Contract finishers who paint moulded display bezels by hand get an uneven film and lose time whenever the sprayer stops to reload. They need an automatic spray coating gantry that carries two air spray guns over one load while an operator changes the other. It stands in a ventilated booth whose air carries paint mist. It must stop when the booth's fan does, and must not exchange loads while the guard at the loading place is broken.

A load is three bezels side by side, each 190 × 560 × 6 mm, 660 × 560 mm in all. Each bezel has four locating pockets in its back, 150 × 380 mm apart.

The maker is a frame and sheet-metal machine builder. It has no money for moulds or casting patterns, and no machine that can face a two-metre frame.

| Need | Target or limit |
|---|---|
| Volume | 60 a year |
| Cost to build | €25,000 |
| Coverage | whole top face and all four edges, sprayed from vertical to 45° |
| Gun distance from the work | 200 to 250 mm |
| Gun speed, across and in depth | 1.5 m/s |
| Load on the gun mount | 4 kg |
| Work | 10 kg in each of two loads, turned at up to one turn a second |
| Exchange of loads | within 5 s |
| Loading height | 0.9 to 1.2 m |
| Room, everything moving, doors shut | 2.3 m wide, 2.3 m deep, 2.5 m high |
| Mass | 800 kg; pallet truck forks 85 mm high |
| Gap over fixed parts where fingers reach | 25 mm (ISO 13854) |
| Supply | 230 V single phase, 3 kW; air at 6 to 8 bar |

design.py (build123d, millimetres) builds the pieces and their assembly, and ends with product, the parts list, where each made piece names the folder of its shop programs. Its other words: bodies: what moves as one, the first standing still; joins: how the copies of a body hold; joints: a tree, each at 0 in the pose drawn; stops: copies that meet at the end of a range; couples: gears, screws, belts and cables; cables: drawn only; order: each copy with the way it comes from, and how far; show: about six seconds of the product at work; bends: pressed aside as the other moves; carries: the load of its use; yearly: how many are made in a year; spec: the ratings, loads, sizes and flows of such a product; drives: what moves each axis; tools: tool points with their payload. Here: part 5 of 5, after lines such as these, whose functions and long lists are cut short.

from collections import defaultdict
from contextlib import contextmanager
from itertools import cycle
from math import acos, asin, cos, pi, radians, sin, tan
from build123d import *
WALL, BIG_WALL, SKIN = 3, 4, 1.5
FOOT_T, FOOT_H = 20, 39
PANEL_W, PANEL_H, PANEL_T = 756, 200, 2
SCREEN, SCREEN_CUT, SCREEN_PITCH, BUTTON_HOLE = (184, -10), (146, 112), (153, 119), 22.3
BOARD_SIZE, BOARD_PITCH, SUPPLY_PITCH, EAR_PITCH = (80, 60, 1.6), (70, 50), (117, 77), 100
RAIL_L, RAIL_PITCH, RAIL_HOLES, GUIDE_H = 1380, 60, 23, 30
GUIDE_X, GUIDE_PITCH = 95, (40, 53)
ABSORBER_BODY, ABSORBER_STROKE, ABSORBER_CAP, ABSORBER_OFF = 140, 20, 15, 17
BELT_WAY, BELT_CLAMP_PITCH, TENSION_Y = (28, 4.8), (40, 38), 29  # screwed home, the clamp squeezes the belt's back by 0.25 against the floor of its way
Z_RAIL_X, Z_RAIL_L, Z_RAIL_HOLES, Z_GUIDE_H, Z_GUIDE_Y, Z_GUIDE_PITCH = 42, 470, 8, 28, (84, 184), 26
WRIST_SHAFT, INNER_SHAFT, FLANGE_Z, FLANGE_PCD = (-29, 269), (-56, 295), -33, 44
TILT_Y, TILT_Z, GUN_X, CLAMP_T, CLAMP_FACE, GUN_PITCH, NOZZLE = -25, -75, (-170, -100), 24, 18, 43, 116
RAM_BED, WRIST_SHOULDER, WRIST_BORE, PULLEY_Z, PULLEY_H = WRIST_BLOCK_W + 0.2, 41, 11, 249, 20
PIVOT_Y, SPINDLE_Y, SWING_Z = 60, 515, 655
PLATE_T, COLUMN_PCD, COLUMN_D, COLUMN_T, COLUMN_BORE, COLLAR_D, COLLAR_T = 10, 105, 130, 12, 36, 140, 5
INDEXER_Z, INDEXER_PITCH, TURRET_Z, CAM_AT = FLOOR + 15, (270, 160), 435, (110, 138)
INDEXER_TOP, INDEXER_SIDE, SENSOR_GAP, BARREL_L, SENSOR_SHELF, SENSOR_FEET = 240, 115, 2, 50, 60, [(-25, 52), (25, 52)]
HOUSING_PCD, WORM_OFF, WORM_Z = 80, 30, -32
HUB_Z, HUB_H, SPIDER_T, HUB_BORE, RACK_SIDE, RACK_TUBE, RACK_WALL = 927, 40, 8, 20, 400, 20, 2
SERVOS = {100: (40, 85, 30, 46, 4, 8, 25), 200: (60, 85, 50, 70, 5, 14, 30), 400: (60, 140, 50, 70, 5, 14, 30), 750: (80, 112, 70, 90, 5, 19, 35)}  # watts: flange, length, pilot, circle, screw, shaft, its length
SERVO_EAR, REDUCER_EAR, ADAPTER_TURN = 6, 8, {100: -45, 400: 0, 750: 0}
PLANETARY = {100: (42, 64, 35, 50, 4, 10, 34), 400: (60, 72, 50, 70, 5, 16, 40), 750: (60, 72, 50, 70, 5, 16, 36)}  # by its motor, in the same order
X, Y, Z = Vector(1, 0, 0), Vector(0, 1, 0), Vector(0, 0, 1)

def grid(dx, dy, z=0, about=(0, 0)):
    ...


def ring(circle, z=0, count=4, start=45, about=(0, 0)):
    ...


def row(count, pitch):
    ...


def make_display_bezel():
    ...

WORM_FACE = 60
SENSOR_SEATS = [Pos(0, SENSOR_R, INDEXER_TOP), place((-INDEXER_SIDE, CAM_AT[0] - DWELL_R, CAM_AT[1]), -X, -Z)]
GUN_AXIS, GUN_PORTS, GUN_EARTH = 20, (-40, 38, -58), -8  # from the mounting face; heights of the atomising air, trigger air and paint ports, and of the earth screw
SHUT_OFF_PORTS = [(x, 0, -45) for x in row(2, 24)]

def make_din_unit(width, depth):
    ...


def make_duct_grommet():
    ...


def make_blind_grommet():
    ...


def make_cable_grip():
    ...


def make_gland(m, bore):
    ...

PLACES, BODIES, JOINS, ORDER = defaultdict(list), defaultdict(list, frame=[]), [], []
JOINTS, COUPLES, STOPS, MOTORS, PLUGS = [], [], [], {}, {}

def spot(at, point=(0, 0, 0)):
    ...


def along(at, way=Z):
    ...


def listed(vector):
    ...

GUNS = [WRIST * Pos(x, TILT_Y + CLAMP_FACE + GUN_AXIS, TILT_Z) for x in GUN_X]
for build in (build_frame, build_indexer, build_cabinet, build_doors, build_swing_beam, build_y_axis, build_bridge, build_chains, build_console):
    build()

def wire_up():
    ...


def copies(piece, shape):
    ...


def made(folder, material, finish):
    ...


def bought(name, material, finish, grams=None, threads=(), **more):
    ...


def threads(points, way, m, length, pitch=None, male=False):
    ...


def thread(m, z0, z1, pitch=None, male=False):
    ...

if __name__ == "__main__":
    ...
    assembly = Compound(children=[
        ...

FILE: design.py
        *copies("Circuit breaker", make_din_unit(36, 75)),  # Circuit breaker
        *copies("Contactor", make_din_unit(45, 75)),  # Contactor
        *copies("Safety relay", make_din_unit(45, 75)),  # Safety relay
        *copies("Guard relay", make_din_unit(23, 75)),  # Guard relay
        *copies("Brake relay", make_din_unit(23, 75)),  # Brake relay
        *copies("Control fuse", make_din_unit(18, 75)),  # Control fuse
        *copies("Fuse bank", make_din_unit(144, 75)),  # Fuse bank
        *copies("Control terminals", make_din_unit(50, 75)),  # Control terminals
        *copies("Motion controller", make_din_unit(150, 75)),  # Motion controller
        *copies("Duct grommet", make_duct_grommet()),  # Duct grommet
        *copies("Blind grommet", make_blind_grommet()),  # Blind grommet
        *copies("Cable grip", make_cable_grip()),  # Cable grip
        *copies("Mains gland", make_gland(20, 11.2)),  # Mains gland
        *copies("Interlock socket", make_gland(14, 7.1)),  # Interlock socket
        *copies("Air bulkhead", make_gland(14, 8.1)),  # Air bulkhead
        *copies("Paint bulkhead", make_gland(14, 6.1)),  # Paint bulkhead
        *copies("Display bezel", make_display_bezel()),  # Display bezel
    ])

STEEL, SHEET, ALLOY = "mild steel S235", "steel DC01", "aluminium 6061-T6"
PALE, LIGHT, TEAL, GREEN = "#a9cdc6 paint", "#cddcda paint", "#4f9da3 paint", "#62a591 paint"
GUIDE_20 = "profile rail and carriage 20, flanged, 1380 long, 17.8 kN"
GUIDE_15 = "profile rail and carriage 15, standard, 470 long, 11.4 kN"
IDLER = "idler pulley HTD 5M, 30 teeth, 25 mm belt, on two sealed ball bearings, bore 12"
RACK_SET = "rack and pinion set, module 1.5, 20 teeth, hardened"
CABLE_CHAIN = "cable chain 22 x 52, R100, sold by the link, with its two pinned end brackets"
SERVO_NAMES = {100: "AC servo motor 230 V 100 W, 0.32 N m, 3000 rpm, absolute encoder", 200: "AC servo motor 230 V 200 W, 0.64 N m, 3000 rpm, absolute encoder",
               400: "AC servo motor 230 V 400 W, 1.27 N m, 3000 rpm, absolute encoder, brake 1.3 N m", 750: "AC servo motor 230 V 750 W, 2.39 N m, 3000 rpm, absolute encoder"}
REDUCER_NAMES = {100: "planetary reducer size 42, 25:1, clamp hub", 400: "planetary reducer size 60, 10:1, clamp hub", 750: "planetary reducer size 60, 5:1, clamp hub"}
RACK_WORM = "worm gearbox size 30, 30:1, hollow shaft 18, clamp hub"
TILT_WORM = "sealed worm gearbox size 25, 30:1, hollow shaft 14"
CAM_INDEXER = "cam indexing gearbox size 110, 2 stops, 270 degree cam, timing cam, hollow turret on taper roller bearings"
WORM_MOTOR = "AC worm gear motor 230 V 400 W, 60:1, 23 rpm, 90 N m, with 24 V spring brake"
GUN = "automatic air spray gun, 1.3 mm nozzle, air-triggered needle"
GAUGE = "panel pressure gauge 63, 0 to 10 bar, back entry"
REGULATOR = "panel air regulator G1/4, 0.5 to 8 bar, locking knob"
TOUCH = "colour touch panel 6.5 inch, 24 V 6 W"
PUSH_BUTTON = "push button 22 mm with fixing ring and contact block, 1 NO + 1 NC, 24 V"
SELECTOR = "selector switch 22 mm with fixing ring and contact block, 2 positions, 24 V"
EMERGENCY_STOP = "emergency stop switch 22 mm with fixing ring and contact block, 40 mm mushroom, turn to release, 2 NC"
LATCH = "quarter-turn cabinet latch with flat handle and key lock"
ISOLATOR = "main switch and disconnector, 2 poles, 230 V 32 A, padlockable, 22 mm centre fixing, shrouded terminals"


def reducer_threads(watts):
    _, length, _, circle, m, _, _ = PLANETARY[watts]
    return threads(ring(SERVOS[watts][3], -length, start=45 + ADAPTER_TURN[watts]), Z, SERVOS[watts][4], 12) + (threads(ring(circle), -Z, m, 11) if watts == 400 else [])


def sweep(seconds, **move):
    return {"move": {name.replace("_", " "): value for name, value in move.items()}, "seconds": seconds}


product = {
    "name": "Automatic spray coating gantry robot",
    "yearly": 60,
    "pieces": {
        "Base rail": made("base_rail", STEEL, PALE),
        "Front leg": made("front_leg", STEEL, PALE),
        "Front post": made("front_post", STEEL, PALE),
        "Rear post": made("rear_post", STEEL, PALE),
        "Front top beam": made("front_top_beam", STEEL, PALE),
        "Left top beam": made("left_top_beam", STEEL, PALE),
        "Right top beam": made("right_top_beam", STEEL, PALE),
        "Beam cap": made("beam_cap", STEEL, PALE),
        "Side rail": made("side_rail", STEEL, PALE),
        "Deck rail": made("deck_rail", STEEL, PALE),
        "Door header": made("door_header", STEEL, PALE),
        "Door stop": made("door_stop", STEEL, PALE),
        "Mullion": made("mullion", STEEL, PALE),
        "Bearer": made("bearer", STEEL, PALE),
        "Upright": made("upright", STEEL, PALE),
        "Hanger": made("hanger", STEEL, PALE),
        "Outrigger": made("outrigger", STEEL, PALE),
        "Module pad": made("module_pad", STEEL, PALE),
        "Module ledge": made("module_ledge", STEEL, PALE),
        "Module shim": made("module_shim", "stainless steel 304", "stainless steel"),
        "Paint bracket": made("paint_bracket", STEEL, PALE),
        "Top trunking": made("top_trunking", STEEL, PALE),
        "Rear gusset": made("rear_gusset", STEEL, PALE),
        "Foot plate": made("foot_plate", STEEL, PALE),
        "Indexer plate": made("indexer_plate", STEEL, PALE),
        "Collar plate": made("collar_plate", STEEL, PALE),
        "Pivot collar": made("pivot_collar", STEEL, PALE),
        "Bridge bracket": made("bridge_bracket", STEEL, PALE),
        "Y chain arm": made("y_chain_arm", STEEL, PALE),
        "X chain arm": made("x_chain_arm", STEEL, PALE),
        "Column flange": made("column_flange", STEEL, PALE),
        "Column tube": made("column_tube", STEEL, PALE),
        "Left gusset": made("left_gusset", SHEET, PALE),
        "Right gusset": made("right_gusset", SHEET, PALE),
        "Side panel": made("side_panel", SHEET, PALE),
        "Filler panel": made("filler_panel", SHEET, PALE),
        "Rear panel": made("rear_panel", SHEET, PALE),
        "Service hatch": made("service_hatch", SHEET, PALE),
        "Switch side panel": made("switch_side_panel", SHEET, PALE),
        "Switch box": made("switch_box", SHEET, PALE),
        "Deck sheet": made("deck_sheet", SHEET, PALE),
        "Floor pan": made("floor_pan", SHEET, PALE),
        "Left door": made("left_door", SHEET, PALE),
        "Right door": made("right_door", SHEET, PALE),
        "Console shell": made("console_shell", SHEET, LIGHT),
        "Console back": made("console_back", SHEET, LIGHT),
        "Console end": made("console_end", SHEET, LIGHT),
        "Console duct end": made("console_duct_end", SHEET, LIGHT),
        "Console panel": made("console_panel", SHEET, LIGHT),
        "Shaft guard": made("shaft_guard", SHEET, PALE),
        "Mast bracket": made("mast_bracket", STEEL, LIGHT),
        "Chain mast": made("chain_mast", STEEL, LIGHT),
        "Left tray": made("left_tray", "stainless steel 304", "stainless steel"),
        "Right tray": made("right_tray", "stainless steel 304", "stainless steel"),
        "Tray rim": made("tray_rim", "stainless steel 304", "stainless steel"),
        "Centre tray": made("centre_tray", "stainless steel 304", "stainless steel"),
        "Tray runner": made("tray_runner", "stainless steel 304", "stainless steel"),
        "Gun bar": made("gun_bar", "stainless steel 304", "stainless steel"),
        "Drive mounting plate": made("drive_mounting_plate", "galvanised steel DX51D", "zinc steel"),
        "Control mounting plate": made("control_mounting_plate", "galvanised steel DX51D", "zinc steel"),
        "Module beam": made("module_beam", "aluminium 6063-T6", "aluminium"),
        "Y trough": made("y_trough", "aluminium 6063-T6", "aluminium"),
        "X trough": made("x_trough", "aluminium 6063-T6", "aluminium"),
        "Drive block": made("drive_block", ALLOY, "aluminium"),
        "Idler block": made("idler_block", ALLOY, "aluminium"),
        "End cover": made("end_cover", ALLOY, "aluminium"),
        "Y carriage plate": made("y_carriage_plate", ALLOY, "aluminium"),
        "X carriage plate": made("x_carriage_plate", ALLOY, "aluminium"),
        "Ram": made("ram", ALLOY, "aluminium"),
        "Z stop": made("z_stop", ALLOY, "aluminium"),
        "End stop": made("end_stop", ALLOY, "aluminium"),
        "Absorber holder": made("absorber_holder", ALLOY, "aluminium"),
        "Wrist bearing block": made("wrist_bearing_block", ALLOY, "aluminium"),
        "Motor shelf": made("motor_shelf", ALLOY, "aluminium"),
        "Motor lantern": made("motor_lantern", ALLOY, "aluminium"),
        "Gun clamp": made("gun_clamp", ALLOY, "aluminium"),
        "Spindle housing": made("spindle_housing", ALLOY, "aluminium"),
        "Spindle cap": made("spindle_cap", ALLOY, "aluminium"),
        "Pulley sleeve": made("pulley_sleeve", "steel C45", "nickel"),
        "Idler axle": made("idler_axle", "steel C45", "nickel"),
        "Cross shaft": made("cross_shaft", "steel C45", "nickel"),
        "Stub shaft": made("stub_shaft", "steel C45", "nickel"),
        "Inner shaft": made("inner_shaft", "steel C45", "nickel"),
        "Spindle": made("spindle", "steel C45", "nickel"),
        "Wrist shaft": made("wrist_shaft", "structural steel S355", "nickel"),
        "Wrist flange": made("wrist_flange", "structural steel S355", "nickel"),
        "Ram cover": made("ram_cover", SHEET, GREEN),
        "Z chain arm": made("z_chain_arm", STEEL, GREEN),
        "Hose guide": made("hose_guide", "acetal (POM)", "black plastic"),
        "Swing channel": made("swing_channel", STEEL, TEAL),
        "Pivot pad": made("pivot_pad", STEEL, TEAL),
        "Spindle plate": made("spindle_plate", STEEL, TEAL),
        "End bar": made("end_bar", STEEL, TEAL),
        "Rack hub": made("rack_hub", STEEL, TEAL),
        "Rack spider": made("rack_spider", STEEL, TEAL),
        "Rack tube": made("rack_tube", STEEL, TEAL),
        "Rack comb": made("rack_comb", STEEL, TEAL),
        "Swing cover": made("swing_cover", SHEET, TEAL),
        "Swing cover end": made("swing_cover_end", SHEET, TEAL),
        "Cover band": made("cover_band", SHEET, TEAL),
        "Swing vane": made("swing_vane", STEEL, "zinc steel"),
        "Sensor bracket": made("sensor_bracket", STEEL, "zinc steel"),
        "Left Y carriage plate": made("left_y_carriage_plate", ALLOY, "aluminium"),
        "Valve board": made("valve_board", "FR4", "green plastic"),
        "Screw M3x6": {"bought": "ISO4762 M3x6"},
        "Screw M3x8": {"bought": "ISO4762 M3x8"},
        "Screw M4x16": {"bought": "ISO4762 M4x16"},
        "Screw M4x20": {"bought": "ISO4762 M4x20"},
        "Screw M4x50": {"bought": "ISO4762 M4x50"},
        "Screw M5x10": {"bought": "ISO4762 M5x10"},
        "Screw M5x12": {"bought": "ISO4762 M5x12"},
        "Screw M5x16": {"bought": "ISO4762 M5x16"},
        "Screw M5x25": {"bought": "ISO4762 M5x25"},
        "Screw M5x40": {"bought": "ISO4762 M5x40"},
        "Screw M6x12": {"bought": "ISO4762 M6x12"},
        "Screw M6x14": {"bought": "ISO4762 M6x14"},
        "Screw M6x16": {"bought": "ISO4762 M6x16"},
        "Screw M6x20": {"bought": "ISO4762 M6x20"},
        "Screw M6x22": {"bought": "ISO4762 M6x22"},
        "Screw M6x25": {"bought": "ISO4762 M6x25"},
        "Screw M6x30": {"bought": "ISO4762 M6x30"},
        "Screw M6x80": {"bought": "ISO4762 M6x80"},
        "Screw M8x30": {"bought": "ISO4762 M8x30"},
        "Screw M8x25": {"bought": "ISO4762 M8x25"},
        "Screw M10x30": {"bought": "ISO4762 M10x30"},
        "Button screw M4x6": {"bought": "ISO7380 M4x6", "finish": "stainless steel"},
        "Button screw M4x8": {"bought": "ISO7380 M4x8", "finish": "stainless steel"},
        "Button screw M4x10": {"bought": "ISO7380 M4x10", "finish": "stainless steel"},
        "Button screw M5x8": {"bought": "ISO7380 M5x8"},
        "Set screw M4x6": {"bought": "ISO4026 M4x6"},
        "Set screw M5x10": {"bought": "ISO4026 M5x10"},
        "Set screw M6x8": {"bought": "ISO4026 M6x8"},
        "Set screw M6x12": {"bought": "ISO4026 M6x12"},
        "Nut M16": {"bought": "ISO4032 M16"},
        "Stop nut M4": {"bought": "ISO10511 M4"},
        "Countersunk screw M4x8": {"bought": "ISO10642 M4x8"},
        "Countersunk screw M4x12": {"bought": "ISO10642 M4x12"},
        "Earth stud": {"bought": "STUD M4x10"},
        "Rivet nut M6": bought("blind rivet nut M6, small head, knurled, for walls to 3 mm", "steel", "zinc steel", 3, thread(6, -10.5, -4)),
        "Clinch nut M4": {"bought": "CLINCH M4"},
        "Standoff M3": {"bought": "STANDOFF M3x10"},
        "Lock nut M12": bought("hex lock nut M12x1", "brass", "nickel", threads=thread(12, 0, 4, 1)),
        "Lock nut M14": bought("hex lock nut M14x1", "brass", "nickel", threads=thread(14, 0, 4, 1)),
        "Lock nut M20": bought("hex lock nut M20x1.5", "brass", "nickel", threads=thread(20, 0, 4, 1.5)),
        "Lock nut M22": bought("hex lock nut M22x1.5", "brass", "nickel", threads=thread(22, 0, 4, 1.5)),
        "Slot nut M6": bought("T-slot nut for profile, slot 8, M6", "steel", "zinc steel", 10, thread(6, -8.5, -0.8)),
        "Washer M6": bought("thick washer DIN 7349, 6.4 x 17 x 3", "steel", "zinc steel"),
        "Door pivot": bought("shoulder screw 8 x 6, M6, ISO 7379, 12.9", "steel", "blackened steel", 9, thread(6, -11, 0, male=True)),
        "Door washer": bought("nylon washer 8.4 x 16 x 2.5", "pa6", "white plastic"),
        "Key 5x25": bought("parallel key DIN6885 A 5 x 5 x 25, steel C45", "steel", "bright steel"),
        "Key 6x16": bought("parallel key DIN6885 A 6 x 6 x 16, steel C45", "steel", "bright steel"),
        "Key 6x32": bought("parallel key DIN6885 A 6 x 6 x 32, steel C45", "steel", "bright steel"),
        "Circlip 14": bought("shaft circlip DIN 471 14 x 1", "spring steel", "blackened spring steel"),
        "Circlip 25": bought("shaft circlip DIN 471 25 x 1.2", "spring steel", "blackened spring steel"),
        "Circlip 47": bought("bore circlip DIN 472 47 x 1.75", "spring steel", "blackened spring steel"),
        "Circlip 52": bought("bore circlip DIN 472 52 x 2", "spring steel", "blackened spring steel"),
        "Bearing 6005 inner ring": {"bought": "BEARING 6005"},
        "Bearing 6005 outer ring": {"bought": "BEARING 6005"},
        "Bearing 6205 inner ring": {"bought": "BEARING 6205"},
        "Bearing 6205 outer ring": {"bought": "BEARING 6205"},
        "Shaft seal": bought("rotary shaft seal 24 x 52 x 7, type A, FKM", "rubber FKM", "black rubber", 20),
        "Bore cap": bought("rubber-coated end cap 47 x 4 for a bearing bore", "rubber FKM", "grey rubber", 9),
        "Rubber buffer": bought("rubber buffer 15 x 15 with M4 stud", "rubber", "black rubber", 7, thread(4, -8, 0, male=True)),
        "Shock absorber": bought("hydraulic shock absorber M20 x 1.5, double-ended, self-compensating, stroke 20, 60 J, to 3 m/s", "steel", "blackened steel", 330, thread(20, -ABSORBER_BODY / 2, ABSORBER_BODY / 2, 1.5, True)),
        "Absorber nut": bought("thin hex nut M20x1.5, 26 across flats", "steel", "blackened steel", threads=thread(20, 0, 7, 1.5)),
        "Door seal": bought("self-adhesive closed-cell EPDM foam strip 12 x 12, 2170 long", "foam", "black rubber", 40),
        "Hatch seal": bought("self-adhesive closed-cell EPDM foam strip 25 x 3, 2420 long", "foam", "black rubber", 25),
        "Collar seal": bought("self-adhesive oiled felt strip 6 x 2.4, 420 long", "felt", "grey felt", 2),
        "Levelling foot": bought("rigid levelling foot M16 x 100, pressed steel base 80, 800 kg", "steel", "zinc steel", 270, thread(16, FOOT_H, FOOT_H + 100, male=True)),
        "Rail 20": bought(GUIDE_20, "bearing steel", "ground steel", 3050),
        "Guide block 20": bought(GUIDE_20, "bearing steel", "ground steel", 400, threads(grid(*GUIDE_PITCH, GUIDE_H), -Z, 6, 10)),
        "Rail 15": bought(GUIDE_15, "bearing steel", "ground steel", 680),
        "Guide block 15": bought(GUIDE_15, "bearing steel", "ground steel", 180, threads(grid(Z_GUIDE_PITCH, Z_GUIDE_PITCH, Z_GUIDE_H), -Z, 4, 6)),
        "Drive pulley": bought("timing pulley HTD 5M, 30 teeth, 25 mm belt, bore 28 H7", "steel", "blackened steel", 240),
        "Idler pulley": bought(IDLER, "aluminium", "aluminium", 130),
        "Idler core": bought(IDLER, "bearing steel", "bright steel", 35),
        "Module belt": bought("timing belt HTD 5M, 25 wide, open, 3110 long, polyurethane with steel cords", "TPU", "white rubber", 370, flexible=True),
        "Belt clamp": bought("toothed clamp plate for HTD 5M, 25 wide, tapped M5", "steel", "zinc steel", 240, threads(grid(*BELT_CLAMP_PITCH), -Z, 5, 7)),
        "Turn pulley": bought("timing pulley GT 5M, 36 teeth, 15 mm belt, flanged, bore 22 with keyway", "steel", "blackened steel", 310, threads([(0, 11, PULLEY_H / 2)], Y, 4, 15)),
        "Turn motor pulley": bought("timing pulley GT 5M, 18 teeth, 15 mm belt, no flanges, bore 10 with keyway", "steel", "blackened steel", 65, threads([(0, 5, PULLEY_H / 2)], Y, 4, 7)),
        "Turn belt": bought("timing belt GT 5M, 15 wide, endless, 240 long", "TPU", "black rubber", 15, flexible=True),
        "Shaft coupling": bought("slit clamp coupling 16 x 16, 60 N m", "aluminium", "aluminium", 110),
        "Motor coupling": bought("slit clamp coupling 8 x 8, 4 N m", "aluminium", "aluminium", 20),
        "Pinion": bought(RACK_SET, "steel C45", "blackened steel", 80, threads([(-8, 0, 5)], -X, 4, 5)),
        "Gear rack": bought(RACK_SET, "steel C45", "blackened steel", 520),
        "Servo 100 W stator": bought(SERVO_NAMES[100], "aluminium", "black paint", 420),
        "Servo 100 W rotor": bought(SERVO_NAMES[100], "steel", "bright steel", 80),
        "Servo 200 W stator": bought(SERVO_NAMES[200], "aluminium", "black paint", 720),
        "Servo 200 W rotor": bought(SERVO_NAMES[200], "steel", "bright steel", 180),
        "Servo 400 W stator": bought(SERVO_NAMES[400], "aluminium", "black paint", 1450),
        "Servo 400 W rotor": bought(SERVO_NAMES[400], "steel", "bright steel", 350),
        "Servo 750 W stator": bought(SERVO_NAMES[750], "aluminium", "black paint", 1750),
        "Servo 750 W rotor": bought(SERVO_NAMES[750], "steel", "bright steel", 550),
        "Reducer 100 W housing": bought(REDUCER_NAMES[100], "steel", "aluminium", 380, reducer_threads(100)),
        "Reducer 100 W input": bought(REDUCER_NAMES[100], "steel", "bright steel", 70),
        "Reducer 100 W output": bought(REDUCER_NAMES[100], "steel", "bright steel", 120),
        "Reducer 400 W housing": bought(REDUCER_NAMES[400], "steel", "aluminium", 850, reducer_threads(400)),
        "Reducer 400 W input": bought(REDUCER_NAMES[400], "steel", "bright steel", 120),
        "Reducer 400 W output": bought(REDUCER_NAMES[400], "steel", "bright steel", 280),
        "Reducer 750 W housing": bought(REDUCER_NAMES[750], "steel", "aluminium", 1000, reducer_threads(750)),
        "Reducer 750 W input": bought(REDUCER_NAMES[750], "steel", "bright steel", 160),
        "Reducer 750 W output": bought(REDUCER_NAMES[750], "steel", "bright steel", 280),
        "Rack worm housing": bought(RACK_WORM, "aluminium", "grey paint", 750, threads(ring(HOUSING_PCD), -Z, 6, 12) + threads([(WORM_OFF + x, WORM_FACE, WORM_Z + z) for x, z, _ in ring(70)], -Y, 5, 12)),
        "Rack worm wheel": bought(RACK_WORM, "bronze", "bronze", 300),
        "Rack worm": bought(RACK_WORM, "steel", "bright steel", 180),
        "Tilt worm housing": bought(TILT_WORM, "aluminium", TEAL, 450, threads(ring(FLANGE_PCD, FLANGE_Z), -Z, 4, 10)),
        "Tilt worm wheel": bought(TILT_WORM, "bronze", "bronze", 160),
        "Tilt worm": bought(TILT_WORM, "steel", "bright steel", 90),
        "Indexer housing": bought(CAM_INDEXER, "cast iron", "grey paint", 36000, threads([(115, CAM_AT[0] + y, CAM_AT[1] + z) for y, z, _ in grid(130, 130)], -X, 8, 14)
                                  + [t for seat in SENSOR_SEATS for t in threads([spot(seat, p) for p in SENSOR_FEET], -along(seat), 5, 10)]),
        "Indexer turret": bought(CAM_INDEXER, "steel", "bright steel", 12000, threads(ring(COLUMN_PCD, TURRET_Z - INDEXER_Z, 6, 0), -Z, 8, 16)),
        "Indexer cam": bought(CAM_INDEXER, "steel", "bright steel", 6500),
        "Gear motor case": bought(WORM_MOTOR, "aluminium", "blue paint", 10000),
        "Gear motor output": bought(WORM_MOTOR, "steel", "bright steel", 1500),
        "Y cable chain": bought(CABLE_CHAIN, "pa6", "#1f3f4a plastic", 950),
        "X cable chain": bought(CABLE_CHAIN, "pa6", "#1f3f4a plastic", 850),
        "Z cable chain": bought(CABLE_CHAIN, "pa6", "#1f3f4a plastic", 620),
        "Chain end": bought(CABLE_CHAIN, "steel", "zinc steel", 80),
        "Spray gun": bought(GUN, "aluminium", "#22344e paint", 420, threads([(0, -GUN_AXIS, z) for z in row(2, GUN_PITCH)], Y, 5, 10) + threads([(0, -GUN_AXIS, z) for z in GUN_PORTS], Y, 9.73, 8, 0.907)
                            + threads([(0, GUN_AXIS, GUN_EARTH)], -Y, 4, 9)),
        "Air cap": bought(GUN, "stainless steel", "chrome", 70),
        "Needle knob": bought(GUN, "stainless steel", "chrome", 30),
        "Hose fitting 6": bought("hose fitting G1/8 for 6 mm hose, straight, 10 bar", "stainless steel", "nickel", 14, thread(9.73, -6, 0, 0.907, True)),
        "Hose fitting 8": bought("hose fitting G1/8 for 8 mm hose, straight, 10 bar", "stainless steel", "nickel", 14, thread(9.73, -6, 0, 0.907, True)),
        "Black button": bought(PUSH_BUTTON, "pa6", "#2c4a50 plastic", 15, thread(22, -14, 0, 1.5, True)),
        "Red button": bought(PUSH_BUTTON, "pa6", "#7a3a3a plastic", 15, thread(22, -14, 0, 1.5, True)),
        "Green button": bought(PUSH_BUTTON, "pa6", "#1d6a5c plastic", 15, thread(22, -14, 0, 1.5, True)),
        "Selector switch": bought(SELECTOR, "pa6", "#1d5560 plastic", 19, thread(22, -14, 0, 1.5, True)),
        "Emergency stop button": bought(EMERGENCY_STOP, "pa6", "red plastic", 28, thread(22, -14, 0, 1.5, True)),
        "Signal lamp": bought("signal lamp 22 mm, LED, 24 V 0.5 W, white", "pc", "#f4f0e0 plastic", 25, thread(22, -14, 0, 1.5, True)),
        "Button contacts": bought(PUSH_BUTTON, "pa6", "grey plastic", 30, thread(22, -13.5, 0, 1.5)),
        "Selector contacts": bought(SELECTOR, "pa6", "grey plastic", 30, thread(22, -13.5, 0, 1.5)),
        "Emergency stop contacts": bought(EMERGENCY_STOP, "pa6", "grey plastic", 30, thread(22, -13.5, 0, 1.5)),
        "Gauge case": bought(GAUGE, "stainless steel", "#5f8f9a paint", 110, thread(63, -12, 0, 1.5, True)),
        "Gauge dial": bought(GAUGE, "aluminium", "white paint", 5),
        "Gauge ring": bought(GAUGE, "steel", "zinc steel", 30, thread(63, 0, 6, 1.5)),
        "Air regulator": bought(REGULATOR, "aluminium", "#14545e plastic", 190, thread(33, -PANEL_T, 9, 1.5, True)),
        "Regulator nut": bought(REGULATOR, "pa6", "#14545e plastic", 4, thread(33, 0, 5, 1.5)),
        "Touch panel": bought(TOUCH, "ABS", "#c9d8da plastic", 450, threads(grid(*SCREEN_PITCH), Z, 3, 5)),
        "Touch glass": bought(TOUCH, "glass", "#2487a6 plastic", 50),
        "Latch housing": bought(LATCH, "zinc", "#2f7f82 paint", 90, thread(22, -20, 0, 1.5, True)),
        "Latch handle": bought(LATCH, "zinc", "chrome", 50),
        "Latch cam": bought(LATCH, "steel", "zinc steel", 27),
        "Limit sensor": bought("inductive proximity sensor, flat, top-sensing, 24 V PNP, 4 mm range on all metals", "PBT", "yellow plastic", 25),
        "Home sensor": bought("inductive proximity sensor, flat, top-sensing, 24 V PNP, 4 mm range", "PBT", "yellow plastic", 25),
        "Swing sensor": bought("inductive proximity sensor M12 x 1, 24 V PNP, 4 mm range", "brass", "nickel", 25, thread(12, 0, BARREL_L - 6, 1, True)),
        "Overtravel sensor": bought("inductive safety sensor M12 x 1, 24 V, two outputs that open at a target, 4 mm range", "brass", "nickel", 25, thread(12, 0, BARREL_L - 6, 1, True)),
        "Servo driver": bought("servo amplifier 230 V, to 750 W, with safe torque off and brake output", "PC-ABS V0", "dark grey plastic", 1000),
        "Inverter": bought("frequency inverter 230 V 0.4 kW with safe torque off", "PC-ABS V0", "grey plastic", 1100),
        "Mains filter": bought("mains filter 250 V 20 A", "steel", "zinc steel", 400),
        "Trigger valve": bought("pneumatic solenoid valve 3/2, G1/8, 24 V DC 3 W, closed at rest", "aluminium", "aluminium", 130),
        "Air filter regulator": bought("air filter regulator G1/4 with branch block, 10 bar", "aluminium", "grey paint", 380),
        "Air shut-off valve": bought("lockable 3/2 shut-off and exhaust valve G1/4, panel mounting, 10 bar", "aluminium", "dark grey paint", 190, threads(SHUT_OFF_PORTS, Z, 13.16, 11, 1.337) + thread(22, -SKIN, 8, 1.5, True)),
        "Purge valve": bought("needle valve G1/8 with silencer, 0 to 100 l/min", "aluminium", "aluminium", 110),
        "Pressure switch": bought("differential air pressure switch, 20 to 200 Pa, 24 V contact", "PC-ABS V0", "grey plastic", 120),
        "Main switch": bought(ISOLATOR, "PA6 V0", "yellow plastic", 45, thread(22, -14, 0, 1.5, True)),
        "Main switch handle": bought(ISOLATOR, "PA6 V0", "red plastic", 12),
        "Main switch contacts": bought(ISOLATOR, "PA6 V0", "grey plastic", 140, thread(22, -13.5, 0, 1.5)),
        "Power supply": bought("enclosed power supply 24 V 150 W, 6.5 A, 159 x 97 x 30", "aluminium", "aluminium", 480, threads(grid(*SUPPLY_PITCH), Z, 3, 5)),
        "Mounting rail": bought("top-hat section EN 60715, 35 x 7.5, 520 long", "steel", "zinc steel", 180),
        "Earth lug": bought("ring terminal M4 for the earth wire", "copper", "tin", 0.9),
        "Terminal block": bought("mains terminal block, L N PE, 32 A", "PA6 V0", "light grey plastic", 90),
        "Circuit breaker": bought("circuit breaker, 2 poles, 230 V C20", "PA6 V0", "light grey plastic", 220),
        "Contactor": bought("contactor 25 A, coil 24 V DC", "PA6 V0", "light grey plastic", 480),
        "Safety relay": bought("two-channel safety relay 24 V with monitored reset, 2 instant and 4 delayed contacts", "PA6 V0", "yellow plastic", 320),
        "Guard relay": bought("two-channel safety relay 24 V for a light curtain or mat", "PA6 V0", "yellow plastic", 180),
        "Brake relay": bought("relay module, coil 24 V DC, contact 6 A with varistor", "PA6 V0", "light grey plastic", 70),

        "Control fuse": bought("fuse holder, 1 pole and neutral, with a 10 x 38 fuse gG 4 A", "PA6 V0", "light grey plastic", 70),
        "Fuse bank": bought("fuse holders, 8 ways of 1 pole and neutral on a 63 A busbar, with 10 x 38 fuses gG, two of 10 A and six of 6 A", "PA6 V0", "light grey plastic", 600),
        "Control terminals": bought("terminal block for 24 V circuits, 8 ways", "PA6 V0", "light grey plastic", 90),
        "Motion controller": bought("PLC motion controller, 8 axes, 24 V 15 W", "PA6 V0", "light grey plastic", 650),
        "Duct grommet": bought("open rubber grommet for a 50 mm hole in a 4 mm wall", "rubber NBR", "black rubber"),
        "Blind grommet": bought("blind rubber grommet for a 50 mm hole in a 4 mm wall", "rubber NBR", "black rubber"),
        "Cable grip": bought("split rubber grommet and cord grip for a 36 mm bore, three cables", "rubber NBR", "black rubber"),
        "Mains gland": bought("cable gland M20 x 1.5, long thread, nylon, for 11 mm cable", "pa6", "grey plastic", 14, thread(20, -14, 0, 1.5, True)),
        "Interlock socket": bought("keyed panel socket M14 x 1, 8 poles, IP67, 24 V", "brass", "nickel", 25, thread(14, -14, 0, 1, True)),
        "Air bulkhead": bought("bulkhead fitting M14 x 1 for 8 mm hose, 10 bar", "stainless steel", "nickel", 30, thread(14, -14, 0, 1, True)),
        "Paint bulkhead": bought("bulkhead fitting M14 x 1 for 6 mm hose, 10 bar", "stainless steel", "nickel", 30, thread(14, -14, 0, 1, True)),
        "Display bezel": bought("moulded display bezel, the work to be painted", "ABS", "#f2eef2 plastic", prop=True),
    },
    "bodies": dict(BODIES),
    "joins": JOINS,
    "joints": JOINTS,
    "couples": COUPLES,
    "stops": STOPS,
    "bends": [["Door seal-1", "Left door-1"], ["Door seal-2", "Right door-1"]],  # a door's heel wipes its foam as it opens
    "drives": [  # the peaks are torque limits set in the amplifiers
        {"joint": "y", "by": MOTORS["y"], "rated": 470, "peak": 900, "speed": 1500},  # 2.39 N m x 5 x 0.94 on a radius of 23.9
        {"joint": "x", "by": MOTORS["x"], "rated": 470, "peak": 900, "speed": 1500},
        {"joint": "z", "by": MOTORS["z"], "rated": 800, "peak": 1600, "speed": 300, "brake": True},  # 1.27 N m x 10 x 0.95 on a radius of 15
        {"joint": "turn", "by": MOTORS["turn"], "rated": 10, "peak": 14, "speed": 180},  # 0.32 N m x 25 x 2, held down for the belt
        {"joint": "tilt", "by": MOTORS["tilt"], "rated": 6, "peak": 16, "speed": 180, "with": "turn"},  # 0.32 N m x 30 x 0.65
        {"joint": "swing", "by": MOTORS["swing"], "rated": 100, "peak": 160, "speed": 60, "brake": True},  # 90 N m x 1.5 x 0.75; it stops in the cam's dwell and reverses at each station
        {"joint": "front rack", "by": MOTORS["front rack"], "rated": 13, "peak": 30, "speed": 360},  # 0.64 N m x 30 x 0.7
        {"joint": "rear rack", "by": MOTORS["rear rack"], "rated": 13, "peak": 30, "speed": 360},
    ],
    "tools": [{"on": "Air cap-2", "at": listed(spot(GUNS[1], (0, 0, -NOZZLE))), "payload_kg": 4},
              *[{"on": f"Rack spider-{k + 1}", "at": [0, PIVOT_Y + s * SPINDLE_Y, HUB_Z + HUB_H + SPIDER_T], "payload_kg": 10} for k, s in enumerate((1, -1))]],
    "carries": [{"on": [f"Rack comb-{k + 1}" for k in range(4)], "newtons": 200}],  # 10 kg of work on each rack
    # 230 V AC, 20 A: gland and main switch (3 x 2.5 mm2), terminal block, C20 breaker, filter, two contactors in series, fuse bank (single cores of 4 mm2, 30 A).
    #   From its own fuse each amplifier and the inverter has a lead of 3 x 1.5 mm2: 10 A for X and Y, 6 A for the others. The power supply has a 4 A fuse ahead of the contactors.
    # Earth: from the terminal block to a lug on each mounting plate, the frame, each door, the swing beam, the ram and each gun; each motor has its cable's earth core; the trays lie on bare runners; the switch box and the wall are bare around its screws.
    # 24 V DC, 6.5 A, of which 4.3 are drawn: controller, touch panel, relays, contactors and sensors; through the safety relay, the valve board, both brakes and the safe-torque-off inputs.
    # Each servo: one 7 mm hybrid cable (4 x 0.75 mm2, 13 A peak; encoder pair; on Z a brake pair, 24 V 0.3 A, switched by the amplifier) from its own amplifier to its keyed plug.
    #   Y: up the right rear post. X: on through the Y chain. Z: Y and X chains. Turn and tilt: all three chains.
    #   Racks: torsion cable through the hollow turret and column, gripped untwisted at mid-swing, so 90 degrees each way over 450 mm.
    # Swing: 8 mm cable from the inverter; its brake (24 V 1 A) has a 5 mm lead from the brake relay, which the inverter's run output works.
    # Four limit sensors, the Z home sensor, two station sensors and the dwell sensor: 3.5 mm leads to the controller's inputs. Between stations the swing homes backward to station 1.
    # Safety relay, inputs (yellow leads): the emergency stop's two NC contacts, the swing's overtravel sensor, the cabinet's pressure switch, and the booth's airflow switch at the interlock socket.
    #   At once it cuts the valve board and makes the controller brake all axes; 0.3 s later it opens both torque-off channels of all eight drives, the brakes' 24 V and both contactors.
    #   It closes again only on the reset button, through the contactors' mirror contacts.
    # Guard relay: the booth's light curtain or mat at the loading place, on the same socket, holds the swing's torque off and its brake on. With the socket open nothing runs.
    # Buttons, selectors and lamp: a 7 mm multicore to the controller; two start buttons on the right door; touch panel: 6 mm supply and data cable.
    # Air, 6 to 8 bar: bulkhead, shut-off valve, filter regulator; then the purge valve (50 Pa in the cabinet), two console regulators on one 10 mm hose, and two trigger valves on the carriage, each with a 3.5 mm lead from the valve board.
    # Paint never enters the cabinet or a frame tube: a hose for each gun runs from the bracket behind the right rear post straight into the Y chain.
    "cables": wire_up(),
    "order": ORDER,
    "show": [
        sweep(0.6, z=90),
        sweep(3, swing=180, y=650),
        sweep(0.9, x=-580, tilt=-20),
        sweep(0.4, y=820, tilt=0),
        sweep(0.9, x=70),
        sweep(0.4, y=990, tilt=20),
        sweep(0.9, x=-580),
        sweep(1, x=-400, y=720, turn=-90, tilt=0, front_rack=90),
        sweep(0.9, x=100, z=10, tilt=50),
        sweep(1.4, front_rack=360),
        sweep(1.2, x=0, y=0, z=0, turn=0, tilt=0, rear_rack=180),
    ],
    "spec": {"grams": 600000, "volts": 230, "watts": 3000},
}
